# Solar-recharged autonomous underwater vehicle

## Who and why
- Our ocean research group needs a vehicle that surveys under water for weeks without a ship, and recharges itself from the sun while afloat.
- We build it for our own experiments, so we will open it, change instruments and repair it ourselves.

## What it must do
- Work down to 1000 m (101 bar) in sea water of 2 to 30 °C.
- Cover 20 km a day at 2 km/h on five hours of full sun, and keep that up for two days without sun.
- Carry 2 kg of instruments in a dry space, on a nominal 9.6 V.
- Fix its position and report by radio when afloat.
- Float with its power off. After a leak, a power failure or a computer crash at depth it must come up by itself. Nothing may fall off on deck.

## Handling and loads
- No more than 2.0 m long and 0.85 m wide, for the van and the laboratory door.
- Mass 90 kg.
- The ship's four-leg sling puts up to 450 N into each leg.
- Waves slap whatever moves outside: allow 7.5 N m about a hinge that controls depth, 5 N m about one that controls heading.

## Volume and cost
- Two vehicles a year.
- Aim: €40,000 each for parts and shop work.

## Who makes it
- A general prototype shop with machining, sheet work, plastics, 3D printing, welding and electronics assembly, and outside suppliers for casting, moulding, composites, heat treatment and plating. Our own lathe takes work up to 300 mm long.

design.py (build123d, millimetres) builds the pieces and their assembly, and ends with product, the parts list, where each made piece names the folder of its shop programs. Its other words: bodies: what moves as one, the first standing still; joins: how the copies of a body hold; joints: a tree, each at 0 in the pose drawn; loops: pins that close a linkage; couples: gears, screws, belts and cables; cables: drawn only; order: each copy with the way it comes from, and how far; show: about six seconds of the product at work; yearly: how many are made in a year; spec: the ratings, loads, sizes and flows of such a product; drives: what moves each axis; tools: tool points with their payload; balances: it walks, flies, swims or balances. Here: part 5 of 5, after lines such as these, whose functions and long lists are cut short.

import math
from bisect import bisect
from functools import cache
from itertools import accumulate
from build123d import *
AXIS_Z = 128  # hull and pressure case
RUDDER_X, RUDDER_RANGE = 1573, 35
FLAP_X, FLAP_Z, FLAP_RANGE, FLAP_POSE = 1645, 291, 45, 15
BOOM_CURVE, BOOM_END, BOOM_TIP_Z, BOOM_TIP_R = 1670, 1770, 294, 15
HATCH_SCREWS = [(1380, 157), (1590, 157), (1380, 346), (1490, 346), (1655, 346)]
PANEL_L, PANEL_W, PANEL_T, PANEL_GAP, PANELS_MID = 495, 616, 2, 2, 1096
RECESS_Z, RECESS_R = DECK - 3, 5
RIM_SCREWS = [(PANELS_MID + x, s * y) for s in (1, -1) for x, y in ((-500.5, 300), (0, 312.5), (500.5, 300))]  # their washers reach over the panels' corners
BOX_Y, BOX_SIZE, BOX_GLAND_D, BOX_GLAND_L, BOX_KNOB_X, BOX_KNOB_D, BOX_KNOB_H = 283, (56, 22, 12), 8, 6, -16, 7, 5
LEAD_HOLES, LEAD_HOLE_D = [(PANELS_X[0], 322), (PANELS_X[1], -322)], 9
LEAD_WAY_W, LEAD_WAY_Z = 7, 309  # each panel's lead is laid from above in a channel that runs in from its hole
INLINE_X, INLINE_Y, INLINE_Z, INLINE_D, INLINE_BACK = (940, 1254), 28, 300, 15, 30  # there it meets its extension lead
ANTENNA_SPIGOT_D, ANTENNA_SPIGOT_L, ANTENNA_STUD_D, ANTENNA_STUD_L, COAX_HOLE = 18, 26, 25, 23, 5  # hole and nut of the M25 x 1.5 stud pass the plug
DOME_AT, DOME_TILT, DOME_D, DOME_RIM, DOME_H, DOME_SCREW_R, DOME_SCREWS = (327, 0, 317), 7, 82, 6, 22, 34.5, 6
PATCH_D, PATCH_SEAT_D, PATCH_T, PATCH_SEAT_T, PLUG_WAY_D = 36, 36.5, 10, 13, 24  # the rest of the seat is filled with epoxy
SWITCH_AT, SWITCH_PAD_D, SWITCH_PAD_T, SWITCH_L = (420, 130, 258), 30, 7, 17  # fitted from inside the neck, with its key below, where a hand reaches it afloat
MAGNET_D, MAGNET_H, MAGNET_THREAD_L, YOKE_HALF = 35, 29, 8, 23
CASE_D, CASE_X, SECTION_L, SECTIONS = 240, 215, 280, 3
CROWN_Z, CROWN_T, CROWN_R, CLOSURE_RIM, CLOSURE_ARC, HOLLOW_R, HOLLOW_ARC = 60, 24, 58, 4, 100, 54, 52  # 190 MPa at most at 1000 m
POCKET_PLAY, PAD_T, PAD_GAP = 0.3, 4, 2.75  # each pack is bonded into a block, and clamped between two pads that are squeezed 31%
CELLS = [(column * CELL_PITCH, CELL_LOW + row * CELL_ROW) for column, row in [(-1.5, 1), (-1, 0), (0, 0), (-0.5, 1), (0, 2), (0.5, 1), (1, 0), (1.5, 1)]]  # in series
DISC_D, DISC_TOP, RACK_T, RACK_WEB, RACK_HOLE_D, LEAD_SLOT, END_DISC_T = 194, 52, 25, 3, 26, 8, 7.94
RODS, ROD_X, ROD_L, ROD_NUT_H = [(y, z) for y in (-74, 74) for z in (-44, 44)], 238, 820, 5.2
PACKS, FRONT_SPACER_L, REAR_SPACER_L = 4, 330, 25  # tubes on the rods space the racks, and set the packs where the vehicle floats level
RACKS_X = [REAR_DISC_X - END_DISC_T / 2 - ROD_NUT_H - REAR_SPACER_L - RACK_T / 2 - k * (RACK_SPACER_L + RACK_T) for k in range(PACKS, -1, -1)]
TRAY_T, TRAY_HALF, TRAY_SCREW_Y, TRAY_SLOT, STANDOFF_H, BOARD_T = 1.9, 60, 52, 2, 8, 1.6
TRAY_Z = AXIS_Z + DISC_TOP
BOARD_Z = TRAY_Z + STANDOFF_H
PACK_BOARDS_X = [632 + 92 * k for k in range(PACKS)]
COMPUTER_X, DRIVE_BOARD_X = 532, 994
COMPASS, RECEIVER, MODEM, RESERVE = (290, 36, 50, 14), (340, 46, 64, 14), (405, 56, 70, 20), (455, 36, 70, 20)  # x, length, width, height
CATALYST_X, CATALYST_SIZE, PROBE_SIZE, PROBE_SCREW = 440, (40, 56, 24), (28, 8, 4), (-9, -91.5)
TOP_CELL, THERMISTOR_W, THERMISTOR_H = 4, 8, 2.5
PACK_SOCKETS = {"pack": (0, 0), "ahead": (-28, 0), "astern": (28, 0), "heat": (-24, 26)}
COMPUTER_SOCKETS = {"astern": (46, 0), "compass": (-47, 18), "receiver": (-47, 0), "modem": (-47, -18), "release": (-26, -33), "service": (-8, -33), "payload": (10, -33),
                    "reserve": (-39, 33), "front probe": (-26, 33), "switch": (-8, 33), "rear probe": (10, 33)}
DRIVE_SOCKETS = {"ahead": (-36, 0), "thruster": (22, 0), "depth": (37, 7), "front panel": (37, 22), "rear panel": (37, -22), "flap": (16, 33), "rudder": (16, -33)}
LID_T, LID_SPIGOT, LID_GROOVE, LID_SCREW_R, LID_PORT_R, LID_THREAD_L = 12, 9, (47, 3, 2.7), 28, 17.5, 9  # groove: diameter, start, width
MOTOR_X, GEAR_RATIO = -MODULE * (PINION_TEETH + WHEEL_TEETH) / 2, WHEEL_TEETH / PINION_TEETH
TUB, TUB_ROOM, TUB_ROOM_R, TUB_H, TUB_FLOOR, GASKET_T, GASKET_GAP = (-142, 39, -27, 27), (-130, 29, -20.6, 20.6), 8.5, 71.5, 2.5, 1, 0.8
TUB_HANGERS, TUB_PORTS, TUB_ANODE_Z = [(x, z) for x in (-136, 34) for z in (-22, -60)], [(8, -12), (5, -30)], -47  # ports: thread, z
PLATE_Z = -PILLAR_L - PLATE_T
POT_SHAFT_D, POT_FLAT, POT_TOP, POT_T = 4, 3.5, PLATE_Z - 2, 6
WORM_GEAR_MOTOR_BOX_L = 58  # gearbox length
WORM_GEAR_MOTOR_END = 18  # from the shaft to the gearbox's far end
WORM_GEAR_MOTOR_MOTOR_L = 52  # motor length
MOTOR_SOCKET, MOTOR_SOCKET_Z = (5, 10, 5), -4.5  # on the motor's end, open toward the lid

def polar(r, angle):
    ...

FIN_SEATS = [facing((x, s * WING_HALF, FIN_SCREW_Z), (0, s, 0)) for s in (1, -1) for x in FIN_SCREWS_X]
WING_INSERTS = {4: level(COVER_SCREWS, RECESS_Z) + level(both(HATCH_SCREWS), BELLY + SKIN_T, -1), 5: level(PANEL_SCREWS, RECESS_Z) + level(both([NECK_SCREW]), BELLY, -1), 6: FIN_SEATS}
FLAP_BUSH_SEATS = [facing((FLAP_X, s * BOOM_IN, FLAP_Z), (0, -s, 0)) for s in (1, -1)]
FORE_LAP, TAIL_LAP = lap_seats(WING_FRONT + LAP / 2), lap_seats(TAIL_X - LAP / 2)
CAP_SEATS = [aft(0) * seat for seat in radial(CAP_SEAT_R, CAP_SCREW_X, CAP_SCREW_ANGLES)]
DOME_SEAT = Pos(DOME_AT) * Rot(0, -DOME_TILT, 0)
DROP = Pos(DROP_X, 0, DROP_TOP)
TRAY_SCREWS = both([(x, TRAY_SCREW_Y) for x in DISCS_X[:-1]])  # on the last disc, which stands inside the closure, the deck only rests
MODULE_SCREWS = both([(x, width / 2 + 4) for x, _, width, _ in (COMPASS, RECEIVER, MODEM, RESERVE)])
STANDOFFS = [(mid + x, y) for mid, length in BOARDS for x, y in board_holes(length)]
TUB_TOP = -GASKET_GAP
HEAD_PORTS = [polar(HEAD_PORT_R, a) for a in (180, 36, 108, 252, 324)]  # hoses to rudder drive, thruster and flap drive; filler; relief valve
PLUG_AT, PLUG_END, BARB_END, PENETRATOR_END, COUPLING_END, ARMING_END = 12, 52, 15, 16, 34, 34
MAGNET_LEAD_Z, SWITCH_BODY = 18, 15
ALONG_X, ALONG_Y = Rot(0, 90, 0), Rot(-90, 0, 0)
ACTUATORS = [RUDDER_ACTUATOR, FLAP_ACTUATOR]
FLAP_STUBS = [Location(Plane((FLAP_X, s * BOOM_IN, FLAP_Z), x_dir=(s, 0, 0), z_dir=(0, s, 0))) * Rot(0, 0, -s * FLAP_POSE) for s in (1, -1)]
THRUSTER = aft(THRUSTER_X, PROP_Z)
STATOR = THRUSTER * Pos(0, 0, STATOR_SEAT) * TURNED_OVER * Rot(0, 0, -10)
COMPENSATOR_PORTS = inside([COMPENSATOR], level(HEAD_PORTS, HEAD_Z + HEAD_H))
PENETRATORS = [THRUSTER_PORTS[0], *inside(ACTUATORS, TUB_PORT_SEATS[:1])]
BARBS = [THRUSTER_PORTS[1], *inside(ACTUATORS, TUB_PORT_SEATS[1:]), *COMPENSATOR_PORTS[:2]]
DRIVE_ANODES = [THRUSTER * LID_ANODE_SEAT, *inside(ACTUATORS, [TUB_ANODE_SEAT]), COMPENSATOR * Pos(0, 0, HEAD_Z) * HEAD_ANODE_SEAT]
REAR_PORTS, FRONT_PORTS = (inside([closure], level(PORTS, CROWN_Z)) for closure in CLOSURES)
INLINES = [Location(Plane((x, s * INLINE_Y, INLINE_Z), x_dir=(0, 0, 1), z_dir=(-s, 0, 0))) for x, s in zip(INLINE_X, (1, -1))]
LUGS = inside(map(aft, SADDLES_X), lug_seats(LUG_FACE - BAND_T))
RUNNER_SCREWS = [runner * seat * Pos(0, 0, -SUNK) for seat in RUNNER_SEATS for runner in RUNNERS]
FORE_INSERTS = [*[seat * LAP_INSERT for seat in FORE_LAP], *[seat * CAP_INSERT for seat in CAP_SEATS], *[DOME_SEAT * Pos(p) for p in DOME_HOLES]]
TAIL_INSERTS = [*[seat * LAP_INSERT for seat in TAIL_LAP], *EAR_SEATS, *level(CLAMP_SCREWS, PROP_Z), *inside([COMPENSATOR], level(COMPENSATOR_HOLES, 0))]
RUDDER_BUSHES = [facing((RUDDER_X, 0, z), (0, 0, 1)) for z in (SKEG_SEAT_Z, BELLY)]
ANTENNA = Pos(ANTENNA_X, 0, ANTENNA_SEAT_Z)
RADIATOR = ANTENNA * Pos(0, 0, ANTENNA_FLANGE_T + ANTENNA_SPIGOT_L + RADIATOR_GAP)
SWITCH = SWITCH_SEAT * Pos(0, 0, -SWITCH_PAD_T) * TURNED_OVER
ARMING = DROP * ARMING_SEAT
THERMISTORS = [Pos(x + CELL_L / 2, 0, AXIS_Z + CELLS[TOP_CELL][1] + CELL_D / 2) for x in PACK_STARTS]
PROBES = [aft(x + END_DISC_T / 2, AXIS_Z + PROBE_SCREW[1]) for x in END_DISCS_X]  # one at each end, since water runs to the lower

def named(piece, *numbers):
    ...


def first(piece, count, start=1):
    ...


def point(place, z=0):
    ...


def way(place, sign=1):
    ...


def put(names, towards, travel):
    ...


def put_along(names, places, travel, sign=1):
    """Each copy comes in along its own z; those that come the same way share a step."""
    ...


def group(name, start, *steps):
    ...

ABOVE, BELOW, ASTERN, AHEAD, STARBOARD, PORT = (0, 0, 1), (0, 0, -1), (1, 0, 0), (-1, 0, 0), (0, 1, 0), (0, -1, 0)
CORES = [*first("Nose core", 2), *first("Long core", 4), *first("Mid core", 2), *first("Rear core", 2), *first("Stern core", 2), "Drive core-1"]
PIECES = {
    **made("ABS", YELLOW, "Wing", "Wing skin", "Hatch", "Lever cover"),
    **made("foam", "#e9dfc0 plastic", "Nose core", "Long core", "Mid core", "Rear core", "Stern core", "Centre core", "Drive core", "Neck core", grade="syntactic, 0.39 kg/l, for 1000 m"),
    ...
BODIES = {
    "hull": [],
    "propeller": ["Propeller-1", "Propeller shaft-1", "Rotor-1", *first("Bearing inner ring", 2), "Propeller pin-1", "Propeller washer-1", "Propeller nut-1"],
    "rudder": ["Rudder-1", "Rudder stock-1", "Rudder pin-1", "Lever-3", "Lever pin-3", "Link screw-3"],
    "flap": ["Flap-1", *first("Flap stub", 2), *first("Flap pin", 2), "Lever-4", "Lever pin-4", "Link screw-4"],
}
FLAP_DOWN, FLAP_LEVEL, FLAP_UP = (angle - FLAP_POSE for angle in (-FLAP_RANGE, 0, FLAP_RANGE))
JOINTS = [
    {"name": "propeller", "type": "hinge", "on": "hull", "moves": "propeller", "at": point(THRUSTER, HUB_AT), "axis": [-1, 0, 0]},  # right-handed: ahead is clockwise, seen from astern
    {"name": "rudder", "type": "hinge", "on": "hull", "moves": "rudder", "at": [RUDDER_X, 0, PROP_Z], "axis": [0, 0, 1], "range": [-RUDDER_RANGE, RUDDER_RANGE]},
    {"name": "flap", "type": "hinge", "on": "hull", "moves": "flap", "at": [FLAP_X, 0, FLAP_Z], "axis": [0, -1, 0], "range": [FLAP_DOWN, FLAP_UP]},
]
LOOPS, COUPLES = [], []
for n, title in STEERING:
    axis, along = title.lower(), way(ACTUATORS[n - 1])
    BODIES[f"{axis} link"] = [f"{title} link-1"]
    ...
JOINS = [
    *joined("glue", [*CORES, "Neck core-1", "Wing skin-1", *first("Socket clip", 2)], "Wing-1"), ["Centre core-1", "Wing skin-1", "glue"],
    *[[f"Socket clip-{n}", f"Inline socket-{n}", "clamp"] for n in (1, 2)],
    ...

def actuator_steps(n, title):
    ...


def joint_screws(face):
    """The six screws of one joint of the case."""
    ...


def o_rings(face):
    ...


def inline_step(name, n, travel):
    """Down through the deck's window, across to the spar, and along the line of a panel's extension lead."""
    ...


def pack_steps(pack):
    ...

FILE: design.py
ORDER = [
    *actuator_steps(1, "Rudder"), *actuator_steps(2, "Flap"),
    group("rotor", "Propeller shaft-1", put("Rotor-1", AHEAD, 45), put(["Bearing inner ring-1", "Bearing outer ring-1"], AHEAD, 10), put(["Bearing inner ring-2", "Bearing outer ring-2"], ASTERN, 70)),
    group("thruster lid", "Thruster lid-1", put(["Penetrator-1", "Hose barb-1", "Bleed screw-1", "Drive anode-1"], AHEAD, 12), {"put": ["Thruster O-ring-1"], "in_place": "opened"}),  # stretched on
    group("thruster", "Thruster housing-1", put("Wave washer-1", AHEAD, 95), put(["Stator-1", "Windings-1", "Hall board-1"], AHEAD, 50), put("@rotor", AHEAD, 135), put("@thruster lid", AHEAD, 15),
          put(first("Thruster screw", 4), AHEAD, 25), put("Lip seal-1", ASTERN, 50), put("Thruster clamp-1", ASTERN, 135), put("Pinch screw-1", STARBOARD, 30)),
    group("rudder stock", "Rudder stock-1", put("Lever-3", ABOVE, 12), put("Lever pin-3", ASTERN, 20)),
    group("compensator head", "Compensator head-1", put([*first("Hose barb", 2, 4), "Hose coupling-1", "Oil filler-1", "Oil relief valve-1"], ABOVE, 10), put("Drive anode-4", way(DRIVE_ANODES[3]), 10)),
    group("tail", "Tail fairing-1", *put_along(first("Tail insert M4", len(TAIL_INSERTS)), TAIL_INSERTS, 12), put([*first("Tail insert M6", 4), *first("Keel insert", 2, 3)], ABOVE, 15),
          *put_along(first("Rudder bush", 2), RUDDER_BUSHES, 12), put("@thruster", AHEAD, 480), put(first("Clamp screw", 2), ABOVE, 150),
          *[{"put": [name], "path": [[0, 0, 60], [-36, 0, 0], [0, 0, 190]]} for name in ("Compensator cup-1", "Compensator spring-1", "Compensator piston-1", "Diaphragm-1", "@compensator head")],
          put(first("Compensator screw", 4), ABOVE, 230), put(first("Trim weight", 2, 3), AHEAD, 130), put(first("Weight screw", 2, 3), ABOVE, 40),
          put("Propeller pin-1", STARBOARD, 30), put("Propeller-1", ASTERN, 170), put("Propeller washer-1", ASTERN, 20), put("Propeller nut-1", ASTERN, 20),
          put("Rudder-1", ASTERN, 100), put("@rudder stock", ABOVE, 260), put("Rudder pin-1", STARBOARD, 30),
          put("@Rudder actuator", ABOVE, 80), put(first("Ear screw", 4), ABOVE, 30), put("Rudder link-1", ABOVE, 10), put(named("Link screw", 1, 3), ABOVE, 15)),
    group("flap stub", "Flap stub-1", put("Lever-4", STARBOARD, 12), put("Lever pin-4", way(FLAP_STUBS[0] * ALONG_X), 20)),
    *map(pack_steps, range(PACKS)),
    group("deck", "Board deck-1", put([*first("Standoff", len(STANDOFFS)), *first("Module nut", len(MODULE_SCREWS))], BELOW, 12), put("Catalyst-1", BELOW, 10),
          put(["Computer board-1", *first("Pack board", PACKS), "Drive board-1", "Compass-1", "Position receiver-1", "Radio modem-1", "Reserve battery-1"], ABOVE, 10),
          put([*first("Board screw", len(STANDOFFS)), *first("Module screw", len(MODULE_SCREWS))], ABOVE, 10)),
    group("rear closure", "Closure-1", *o_rings(5), put([*first("Bulkhead connector", 5), "Depth sensor-1", "Anode-1"], ASTERN, 30), put("Anode screw-1", ASTERN, 30)),
    group("front closure", "Closure-2", *o_rings(0), put([*first("Bulkhead connector", 3, 6), *first("Coaxial connector", 2), "Relief valve-1", "Anode-2"], AHEAD, 30), put("Anode screw-2", AHEAD, 30)),
    *[group(f"rod {n}", f"Chassis rod-{n}", put(f"Rod nut-{n + 4}", ASTERN, 25)) for n in (1, 2, 3, 4)],
    group("chassis", "End disc-2", *[put(f"@rod {n}", AHEAD, 25) for n in (1, 2, 3, 4)], put(first("Rod nut", 4), ASTERN, 20),
          *put_along(first("Chassis runner", 4), RUNNER_SCREWS[4:], 15), *put_along(first("Runner screw", 4, 5), RUNNER_SCREWS[4:], 25), put("Leak probe-2", ASTERN, 10), put("Probe screw-2", ASTERN, 15),
          put(first("Chassis post", 4), ASTERN, 20), put("@rear closure", ASTERN, 100), put(first("Post screw", 4), AHEAD, 85), put(first("Rear spacer", 4), AHEAD, ROD_L),
          *[put(names, AHEAD, ROD_L) for k in range(PACKS, 0, -1) for names in (f"Cell rack-{k + 1}", f"Cell pad-{2 * k}", f"@pack {k}", f"Cell pad-{2 * k - 1}", first("Rack spacer", 4, 4 * k - 3))],
          put("Cell rack-1", AHEAD, 400), put(first("Front spacer", 4), AHEAD, 400), put("End disc-1", AHEAD, 45), put(first("Rod nut", 4, 9), AHEAD, 20),
          *put_along(first("Runner screw", 4), RUNNER_SCREWS[:4], 25), put(first("Trim weight", 4, 5), AHEAD, 20), put(first("Weight screw", 4, 5), AHEAD, 35),
          put("Leak probe-1", ASTERN, 10), put("Probe screw-1", ASTERN, 15),
          {"put": ["@deck"], "path": [[0, 0, 0.5], [-27, 0, 0], [0, 0, 40]]}, put(first("Deck screw", len(TRAY_SCREWS)), ABOVE, 15)),
    group("front ring", "Coupling ring-1", *o_rings(1), *o_rings(2)),
    group("rear ring", "Coupling ring-2", *o_rings(3), *o_rings(4)),
    group("tube", "Case section-2", put("@front ring", AHEAD, 55), *joint_screws(2), put("@rear ring", ASTERN, 55), *joint_screws(3),
          put("Case section-1", AHEAD, 55), *joint_screws(1), put("Case section-3", ASTERN, 55), *joint_screws(4)),
    group("front saddle", "Saddle-1", put("Case dowel-1", ABOVE, 20), put(first("Barrel nut", 2), AHEAD, 35)),
    group("rear saddle", "Saddle-2", put(first("Barrel nut", 2, 3), AHEAD, 35)),
    group("case", "@chassis", put("@tube", AHEAD, 870), *joint_screws(5), put("@front closure", AHEAD, 55), *joint_screws(0),
          {"put": first("Band liner", 2), "in_place": "wound"}, put("Band-1", AHEAD, 560), put("Band-2", ASTERN, 200), put("@front saddle", ABOVE, 40), put("@rear saddle", ABOVE, 40),
          *put_along(first("Lug block", 4), LUGS, 10), *put_along(first("Band screw", 4), LUGS, 35)),
    group("antenna", "Antenna radome-1", put("Radiator-1", BELOW, 170), put("Antenna base-1", BELOW, 30)),
    group("dome", "Position dome-1", put("Position antenna-1", way(DOME_SEAT, -1), 15)),
    group("bow", "Fore fairing-1", *put_along(first("Fore insert", len(FORE_INSERTS)), FORE_INSERTS, 12), put(first("Keel insert", 2), ABOVE, 15), put(first("Trim weight", 2), ABOVE, 20),
          put(first("Weight screw", 2), ABOVE, 35), put("@antenna", ABOVE, 30), put("Antenna nut-1", BELOW, 15), {"put": ["Main switch-1"], "path": [[0, 0, SWITCH_L + 9], [70, 0, 0]]}, put("Switch nut-1", BELOW, 20),
          put("@dome", way(DOME_SEAT), 10), put(first("Dome screw", DOME_SCREWS), way(DOME_SEAT), 20)),
    group("skin", "Wing skin-1", put("Centre core-1", ABOVE, 10)),
    group("port hatch", "Hatch-2", put(first("Weight bolt", 2), BELOW, 35), put(first("Trim weight", 2, 9), ABOVE, 30), put(first("Weight nut", 2), ABOVE, 10)),
    group("nose", "Nose cap-1", put("Release magnet-1", BELOW, 120), put("Magnet screw-1", ABOVE, 15),
          {"put": ["Arming switch-1"], "path": [[0, -SWITCH_L - 3, 0], [90, 0, 0]]}, {"put": ["Switch nut-2"], "path": [[0, 13, 0], [0, 0, 10], [90, 0, 0]]}),
    group("deck pin", "Deck pin-1", put("Pin magnet-1", ASTERN, 12)),

    {"put": ["Wing-1"]},
    *put_along(first("Wing insert M4", len(WING_INSERTS[4])), WING_INSERTS[4], 15), *put_along(first("Wing insert M5", len(WING_INSERTS[5])), WING_INSERTS[5], 15),
    *put_along(first("Wing insert M6", len(FIN_SEATS)), FIN_SEATS, 15),
    put([*CORES, *first("Socket clip", 2)], BELOW, 65), put("@skin", BELOW, 55), put("Neck core-1", AHEAD, 10),
    put(first("Eye bolt", 4), ABOVE, 65), put(first("Eye washer", 4), BELOW, 20), put(first("Eye nut", 4), BELOW, 20),
    *put_along(first("Flap bush", 2), FLAP_BUSH_SEATS, 20), put("Flap-1", ASTERN, 160),
    *[{"put": [f"Flap stop-{n}"], "path": [[0, side * 40, 0], [0, 0, -50]]} for n, side in ((1, 1), (2, -1))],
    {"put": ["@flap stub"], "path": [[0, 60, 0], [0, 0, -50]]}, {"put": ["Flap stub-2"], "path": [[0, -60, 0], [0, 0, -50]]}, put(first("Flap pin", 2), way(FLAP_STUBS[0] * ALONG_Y, -1), 60),
    put("@Flap actuator", BELOW, 65), put(first("Hanger screw", 4), ABOVE, 20), {"put": ["Flap link-1"], "path": [[0, 2, 0], [0, 0, -25]]}, put(named("Link screw", 2, 4), STARBOARD, 15),
    put("Hatch-1", BELOW, 10), put("@port hatch", BELOW, 35), put(first("Hatch screw", 2 * len(HATCH_SCREWS)), BELOW, 15), put("Lever cover-1", ABOVE, 10), put(first("Cover screw", 3), ABOVE, 15),
    put("@case", BELOW, 60), put(first("Saddle washer", 4), ABOVE, 20), put(first("Saddle bolt", 4), ABOVE, 85),
    # the rear plugs and the hose coupling are mated in the open: the tail waits 150 further aft and 50 lower, on the slack of its leads
    *[inline_step(f"Inline socket-{n}", n, INLINE_BACK) for n in (1, 2)], put(first("Cable plug", 5), ASTERN, 20),
    put("Mid fairing-1", AHEAD, 980), put("@bow", AHEAD, 400), put(first("Neck screw", 2), BELOW, 20),
    {"put": ["@tail"], "path": [[22, 0, 0], [0, 0, -18], [120, 0, 0], [0, 0, -30]]}, put(first("Tail washer", 4), ABOVE, 20), put(first("Tail bolt", 4), ABOVE, 80),
    *put_along(first("Lap screw", 4), FORE_LAP + TAIL_LAP, 15),
    put([*first("Cable plug", 2, 6), *first("Coaxial plug", 2), "Dummy plug-1"], AHEAD, 20), put("@nose", AHEAD, 60), *put_along(first("Nose screw", 4), CAP_SEATS, 20), put("Drop weight-1", BELOW, 90), put("@deck pin", AHEAD, 45),
    put("Fin-1", STARBOARD, 10), put("Fin-2", PORT, 10), *put_along(first("Fin screw", len(FIN_SEATS)), FIN_SEATS, 20),
    *[inline_step(f"Cable plug-{n + 7}", n, 15) for n in (1, 2)],  # each panel's own plug, with the panel tipped up
    *[put([f"{part}-{n}" for part in ("Panel laminate", "Panel cells", "Junction box")], ABOVE, 20) for n in (1, 2)],
    put([*first("Panel washer", 8), *first("Rim washer", len(RIM_SCREWS))], ABOVE, 10), put([*first("Panel screw", 8), *first("Rim screw", len(RIM_SCREWS))], ABOVE, 20),
]


def lead(d, finish, *corners):
    """A cable along straight runs, bent at each corner to a little over three diameters."""
    corners = [Vector(p) for p in corners]
    runs = [(b - a).normalized() for a, b in zip(corners, corners[1:])]
    stations = [(corners[0], runs[0])]
    for corner, before, after in zip(corners[1:], runs, runs[1:]):
        cut = 3.2 * d * math.tan(math.radians(before.get_angle(after)) / 2)
        stations += [(corner - before * cut, before), (corner + after * cut, after)]
    stations.append((corners[-1], runs[-1]))
    return {"d": d, "finish": finish, "through": [["hull", [round(v, 2) for v in at], [round(v, 4) for v in run]] for at, run in stations]}


def within(place, *points):
    return [(place * Pos(p)).position for p in points]


def leaving(place, z, run):
    """The first two corners of a cable that leaves a fitting along its axis."""
    return within(place, (0, 0, z), (0, 0, z + run))


def entering(place, z, run):
    return leaving(place, z, run)[::-1]


def rising(x, socket, z):
    """The first two corners of a cable that rises from a socket on the board at x."""
    return [(x + socket[0], socket[1], BOARD_Z + BOARD_T), (x + socket[0], socket[1], z)]


def module_top(size, dx, y, z):
    return [(size[0] + dx, y, TRAY_Z + TRAY_T + size[3]), (size[0] + dx, y, z)]


def panel_lead(hole_at, inline):
    """From a junction box down its hole, along the channel, and in a bight to its plug."""
    (x, y), side, high, low = hole_at, math.copysign(1, hole_at[1]), RECESS_Z + PANEL_T + BOX_SIZE[2] / 2, LEAD_WAY_Z + 1.6
    turn = x + side * 22
    return lead(3, BLACK, (x, side * (BOX_Y + BOX_SIZE[1] / 2 + BOX_GLAND_L), high), (x, y, high), (x, y, low), (x, -side * 20, low), (turn, -side * 20, INLINE_Z + 4), (turn, side * INLINE_Y, INLINE_Z),
                point(inline, PLUG_END))


def extension_lead(inline, port):
    drop = port.position.X + PLUG_END + 16
    return lead(4, BLACK, point(inline, -INLINE_BACK), (drop, inline.position.Y, INLINE_Z), *entering(port, PLUG_END, 16))


def pack_lead(rack_x, board_x, cell, finish):
    tag, y, z, pin = rack_x + RACK_WEB / 2 + PAD_GAP - 1, cell[0], AXIS_Z + cell[1], math.copysign(2, cell[0])
    return lead(2, finish, (tag, y, z), (tag, y, z + 34), (rack_x + RACK_T, y, z + 34), (rack_x + RACK_T, y, BOARD_Z + 14), *rising(board_x, (0, pin), BOARD_Z + 14)[::-1])


def bus_lead(start, end):
    """From board to board; between close sockets it swings out to port."""
    high, mid = 210, (start + end) / 2
    bight = [(mid - 22, -42, high), (mid + 22, -42, high)] if end - start < 34 else []
    return lead(5, GREY, *rising(start, (0, 0), high), *bight, *rising(end, (0, 0), high)[::-1])


def rear_tail(d, socket, port, x, y, z):
    """From the drive board over the end disc, and down at x, y to a port's inner end."""
    return lead(d, GREY, *rising(DRIVE_BOARD_X, DRIVE_SOCKETS[socket], z), (x, y, z), (x, y, port.position.Z), *entering(port, -CROWN_T, -10))


def front_tail(d, finish, start, port, y):
    """Forward over the modules, then in a bight that lets the front closure come off far enough to unplug it."""
    down, up, low = CASE_X + 6, CASE_X - 16, 66
    return lead(d, finish, *start, (down, y, start[-1][2]), (down, y, low), (up, y, low), (up, y, port.position.Z), *entering(port, -CROWN_T, -8))


def heat_lead(pad, board_x):
    """From a thermistor round the deck's edge to its board."""
    (x, _, z), edge, high = pad.position, TRAY_HALF + 3, BOARD_Z + 14
    return lead(1.5, GREY, (x, THERMISTOR_W / 2, z + THERMISTOR_H / 2), (x, edge, z + THERMISTOR_H / 2), (x, edge, high), (board_x + PACK_SOCKETS["heat"][0], edge, high),
                *rising(board_x, PACK_SOCKETS["heat"], high)[::-1])


BLACK, GREY, RED, BROWN, HOSE, DUCT_Z = "black rubber", "grey plastic", "red plastic", "#b98a5a plastic", "#d8cfa0 plastic", FLAP_Z
BUS = [(COMPUTER_X, COMPUTER_SOCKETS), *[(x, PACK_SOCKETS) for x in PACK_BOARDS_X], (DRIVE_BOARD_X, DRIVE_SOCKETS)]
SOCKET_X = MOTOR_X + WORM_GEAR_MOTOR_END - WORM_GEAR_MOTOR_BOX_L - WORM_GEAR_MOTOR_MOTOR_L - MOTOR_SOCKET[0] / 2
INLET_X, INLET_Z, POT_LEAD_Z = TUB[0] + 8, TUB_PORTS[0][1], TUB_TOP - TUB_H + TUB_FLOOR + 1.2  # in an actuator; the potentiometer's lead runs under the gear motor
LEAD_R, LEAD_END, HALL_PADS = 21.1, 27, 14.5  # on the stator

# Rails
#   SOLAR  two panels, 17 V 3.5 A, each through a blocking diode on the drive board; the pack boards switch it to one pack at a time
#   LOAD   four packs of 8 cells, 9.6 V 10 Ah, each through a 7.5 A fuse, a shunt, an ideal diode and its load switch, which its own controller opens under 8 V; 9 A peak;
#          a 10 A fuse at each bus socket of the pack boards guards its contact and lead
#   KEY    LOAD behind a 1.1 A resettable fuse and a transistor with soft start: the computer board, 25 mA; the main switch carries only its 2 mA of gate current;
#          radio modem and payload each have a switch and a 0.35 A resettable fuse, compass and receiver each a switch, and all four are off until the computer calls them
#   SAFE   the reserve battery, 12 V 1.5 Ah, or else KEY, each through a diode: release logic, leak probes and release magnet; 30 uA while it watches
#   MOTOR  LOAD behind a 7.5 A fuse and the cut-off switch on the drive board, which needs the line RUN; it feeds that whole board, and the computer drops it while the vehicle charges;
#          with the key out only the pack boards draw, 0.5 mA each
#   +5V    a regulator on each board, 0.2 A at most: controllers, gauges, compass, receiver and sensors; a pack board also lives on SOLAR, so a flat pack can be charged
# Loads and inputs
#   thruster motor, 3.4 A rated, 6.8 A peak, and its Hall sensors: three-phase bridge with shunt and current amplifier on the drive board, 8-core cable (phases 0.75 mm2) through rear port 4
#   rudder motor, brushless, 0.5 A rated, 0.7 A peak, limited to 1 A by its own driver, and its potentiometer: 1.1 A resettable fuse, speed and direction lines and input on the drive board,
#     6-core cable through rear port 3; flap motor, 0.7 A rated, 0.9 A peak, and its potentiometer: likewise, through rear port 0
#   panels: rear ports 1 and 2; depth sensor: rear port 5, to an 18-bit converter on the drive board, 1 cm a count, zeroed each time the vehicle floats
#   main switch (the stop): through front port 3 to the computer board; pulling its key, the deck pin, out drops RUN and so cuts all three drives, as the watchdog does
#   release magnet, 0.45 A for 4 s: through the arming switch and front port 0 to the computer board, whose logic fires it on a wet leak probe, on the computer's order, or after 40 s without its heartbeat;
#     the arming switch is open above 3 m, so no use of the key drops the weight on deck or afloat; a leak leaves the drives running, so the vehicle also climbs under power
#   compass, position receiver, radio modem, reserve battery, both leak probes, payload and service port (front port 5): sockets on the computer board
#   antennas: 50 ohm leads through the coaxial front ports 1 and 2; the radio lead's core is soldered into the radiator, and its screen to the antenna's base
#   each pack's thermistor: a socket on its board, which ends the charge when the cells warm up; each gauge has two lines of its own to that board's controller
#   a 6-core bus (LOAD and ground of 1.5 mm2, SOLAR, two data lines, RUN) runs from board to board
CABLES = [
    *map(panel_lead, LEAD_HOLES, INLINES), *map(extension_lead, INLINES, REAR_PORTS[1:3]),
    lead(5, BLACK, *leaving(PENETRATORS[0], PENETRATOR_END, 22), (1305, -66, 124), (1305, -66, 205), (1206, -78, 205), (1206, -78, 92), *entering(REAR_PORTS[4], PLUG_END, 19)),
    lead(5, BLACK, *leaving(PENETRATORS[1], PENETRATOR_END, 18), (1219, -46, 234), (1219, -46, 175), (1285, -46, 175), (1285, -46, 128), *entering(REAR_PORTS[3], PLUG_END, 40)),
    lead(5, BLACK, *leaving(PENETRATORS[2], PENETRATOR_END, 20), (1347, 28, DUCT_Z), (1225, 28, DUCT_Z), (1225, 28, 200), *entering(REAR_PORTS[0], PLUG_END, 38)),
    lead(2.5, BROWN, point(RADIATOR), point(ANTENNA, -ANTENNA_STUD_L - 16), (165, -5, 236), (85, -21, 200), *entering(FRONT_PORTS[1], PLUG_END, 18)),
    lead(2.5, BROWN, *leaving(DOME_SEAT, PATCH_SEAT_T - PATCH_T, -43), (225, 24, 259), (165, 18, 236), (85, 21, 200), *entering(FRONT_PORTS[2], PLUG_END, 18)),
    lead(3, BLACK, *leaving(SWITCH, SWITCH_BODY, 14), (364, 108, 282), (330, 45, 280), (280, 30, 262), (215, 28, 259), (165, 26, 232), (85, 42, 190), *entering(FRONT_PORTS[3], PLUG_END, 18)),
    lead(3, BLACK, *within(DROP, (-MAGNET_D / 2, 0, MAGNET_LEAD_Z), (-30, 0, MAGNET_LEAD_Z)), (43, -40, 104), (62, -75, 104), *entering(Pos(-3, 0, 0) * ARMING, ARMING_END, 18)),
    lead(3, BLACK, *leaving(Pos(3, 0, 0) * ARMING, ARMING_END, 18), (68, -75, 175), (85, -50, 175), *entering(FRONT_PORTS[0], PLUG_END, 18)),

    # Hoses from the compensator. The drives hold 0.6 litre of thin PAO oil, which lubricates worms, clutches and bearings. Tail and flap drive are each filled on the bench and bled
    # at their highest screw; the filler's valve then takes the charge that draws the piston down, and the coupling joins the two without loss. The relief valve spills what heat adds.
    lead(6, HOSE, *leaving(BARBS[0], BARB_END, 36), (1285, HEAD_PORTS[1][1], 120), *entering(BARBS[4], BARB_END, 31)),
    lead(6, HOSE, *leaving(BARBS[1], BARB_END, 28), point(BARBS[3], BARB_END)),
    lead(6, HOSE, *leaving(BARBS[2], BARB_END, 35), (1333, HEAD_PORTS[2][1], DUCT_Z - 10), (*point(COMPENSATOR_PORTS[2])[:2], DUCT_Z - 10), point(COMPENSATOR_PORTS[2], COUPLING_END)),

    # in the thruster and the actuators
    *[lead(1.4, RED, *within(STATOR, (*polar(LEAD_R, 190 + turn), LEAD_END), (*polar(LEAD_R, 190 + turn), LEAD_END + 3)), *within(THRUSTER, (-LID_PORT_R - 1, turn / 12, 10), (-LID_PORT_R - 1, turn / 12, 0)))
      for turn in (-20, 0, 20)],
    lead(2, GREY, *within(STATOR, (LEAD_R, 0, HALL_PADS), (LEAD_R, 0, 31)), *within(THRUSTER, (8, 13, 19), (1.2 - LID_PORT_R, 0, 19), (1.2 - LID_PORT_R, 0, 0))),
    *[lead(2, BLACK, *within(unit, (INLET_X, -1.2, INLET_Z), (-122, -1.2, INLET_Z), (-106, -5, -5), (-62, -5, -5), (-62, -5, -19), (SOCKET_X, 0, -19), (SOCKET_X, 0, PLATE_Z + MOTOR_SOCKET_Z)))
      for unit in ACTUATORS],  # each with the slack to lift the tub off before it is unplugged
    *[lead(2, GREY, *within(unit, (INLET_X, 1.2, INLET_Z), (-122, 1.2, INLET_Z), (-106, 5, -5), (-62, 5, -5), (-62, 5, -19), (SOCKET_X - 2, 10, -19), (SOCKET_X - 2, 10, POT_LEAD_Z),
                            (6.5, 0, POT_LEAD_Z), (6.5, 0, POT_TOP - POT_T))) for unit in ACTUATORS],

    # in the pressure case
    *[pack_lead(rack, board, CELLS[k], finish) for rack, board in zip(RACKS_X, PACK_BOARDS_X) for k, finish in ((0, BLACK), (-1, RED))],
    *map(heat_lead, THERMISTORS, PACK_BOARDS_X),
    *[bus_lead(a + first_board["astern"][0], b + next_board["ahead"][0]) for (a, first_board), (b, next_board) in zip(BUS, BUS[1:])],
    rear_tail(3, "front panel", REAR_PORTS[1], 1064, 21, 203), rear_tail(3, "rear panel", REAR_PORTS[2], 1064, -21, 203), rear_tail(3, "depth", REAR_PORTS[5], 1064, 8, 203),
    rear_tail(3, "flap", REAR_PORTS[0], 1072, 28, 206), rear_tail(3, "rudder", REAR_PORTS[3], 1072, -28, 206), rear_tail(5, "thruster", REAR_PORTS[4], 1073, -7, 210),
    *[lead(2.5, GREY, *module_top(size, 10, COMPUTER_SOCKETS[name][1], 213), *rising(COMPUTER_X, COMPUTER_SOCKETS[name], 213)[::-1])
      for name, size in (("compass", COMPASS), ("receiver", RECEIVER), ("modem", MODEM))],
    *[lead(1.5, finish, (RESERVE[0] + RESERVE[1] / 2, 30, BOARD_Z + z), *rising(COMPUTER_X + pin, COMPUTER_SOCKETS["reserve"], BOARD_Z + z)[::-1])
      for finish, pin, z in ((RED, -1.25, 8), (BLACK, 1.25, 11))],
    front_tail(2.5, BROWN, module_top(MODEM, -14, -18, 213), FRONT_PORTS[1], -18), front_tail(2.5, BROWN, module_top(RECEIVER, -12, 9, 208), FRONT_PORTS[2], 18),
    front_tail(3, GREY, rising(COMPUTER_X, COMPUTER_SOCKETS["service"], 211), FRONT_PORTS[5], -27), front_tail(2.5, GREY, rising(COMPUTER_X, COMPUTER_SOCKETS["release"], 206), FRONT_PORTS[0], -36),
    front_tail(2.5, GREY, rising(COMPUTER_X, COMPUTER_SOCKETS["switch"], 211), FRONT_PORTS[3], 36),
    *[lead(2, GREY, *leaving(probe, PROBE_SIZE[2], 12), (probe.position.X + 16, 62, 100), (probe.position.X + 16, 62, z), (COMPUTER_X + COMPUTER_SOCKETS[name][0], 62, z),
           *rising(COMPUTER_X, COMPUTER_SOCKETS[name], z)[::-1]) for probe, name, z in zip(PROBES, ("front probe", "rear probe"), (199, 198))],
]

product = {
    "name": "Solar-recharged autonomous underwater vehicle",
    "yearly": 2,
    "pieces": PIECES,
    "bodies": BODIES,
    "joins": JOINS,
    "joints": JOINTS,
    "loops": LOOPS,
    "couples": COUPLES,
    "drives": [  # at 9.6 V; the clutches set the peaks, less a sixth that bushes and links take; the worm stages hold rudder and flap without current
        {"joint": "propeller", "by": ["Stator-1", "Rotor-1"], "rated": 0.25, "peak": 0.5, "speed": 4800},
        {"joint": "rudder", "by": ["Rudder gearbox-1", "Rudder motor shaft-1"], "rated": 2, "peak": 3, "speed": 20},
        {"joint": "flap", "by": ["Flap gearbox-1", "Flap motor shaft-1"], "rated": 3, "peak": 4.5, "speed": 19},
    ],
    "tools": [{"on": "Board deck-1", "at": [RECEIVER[0], 0, AXIS_Z], "payload_kg": 2}],  # instruments in the forward bay, in place of the trim weights; an estimate
    "balances": True,
    "cables": CABLES,
    "order": ORDER,
    "show": [
        {"move": {"propeller": 720, "flap": FLAP_DOWN}, "seconds": 1.5},
        {"move": {"propeller": 1440, "flap": FLAP_LEVEL, "rudder": RUDDER_RANGE}, "seconds": 1.5},
        {"move": {"propeller": 2160, "flap": FLAP_UP, "rudder": -RUDDER_RANGE}, "seconds": 2},
        {"move": {"propeller": 2520, "flap": 0, "rudder": 0}, "seconds": 1},
    ],
    # With its syntactic foam and oil it weighs 99.0 kg and displaces 97.5 litres. It is trimmed to float with 0.9 kg to spare in the sea, which is what propeller and flap
    # can drive under; dropping the weight makes that 2.7 kg. For fresh water the ten trim weights come out, which again leaves 0.9 kg.
    "spec": {"size": [BOOM_END, 730, None], "grams": 90000, "volts": 9.6, "loads": [
        {"in": "Case section-2", "bar": 101},  # the sea at 1000 m, which presses from outside
        {"joint": "flap", "newton_metres": 7.5}, {"joint": "rudder", "newton_metres": 5},  # a wave's slap: the clutches let go, at worst a third over their setting
        *[{"on": eye, "newtons": 450, "way": [0, 0, 1]} for eye in first("Eye bolt", 4)],
    ]},
}
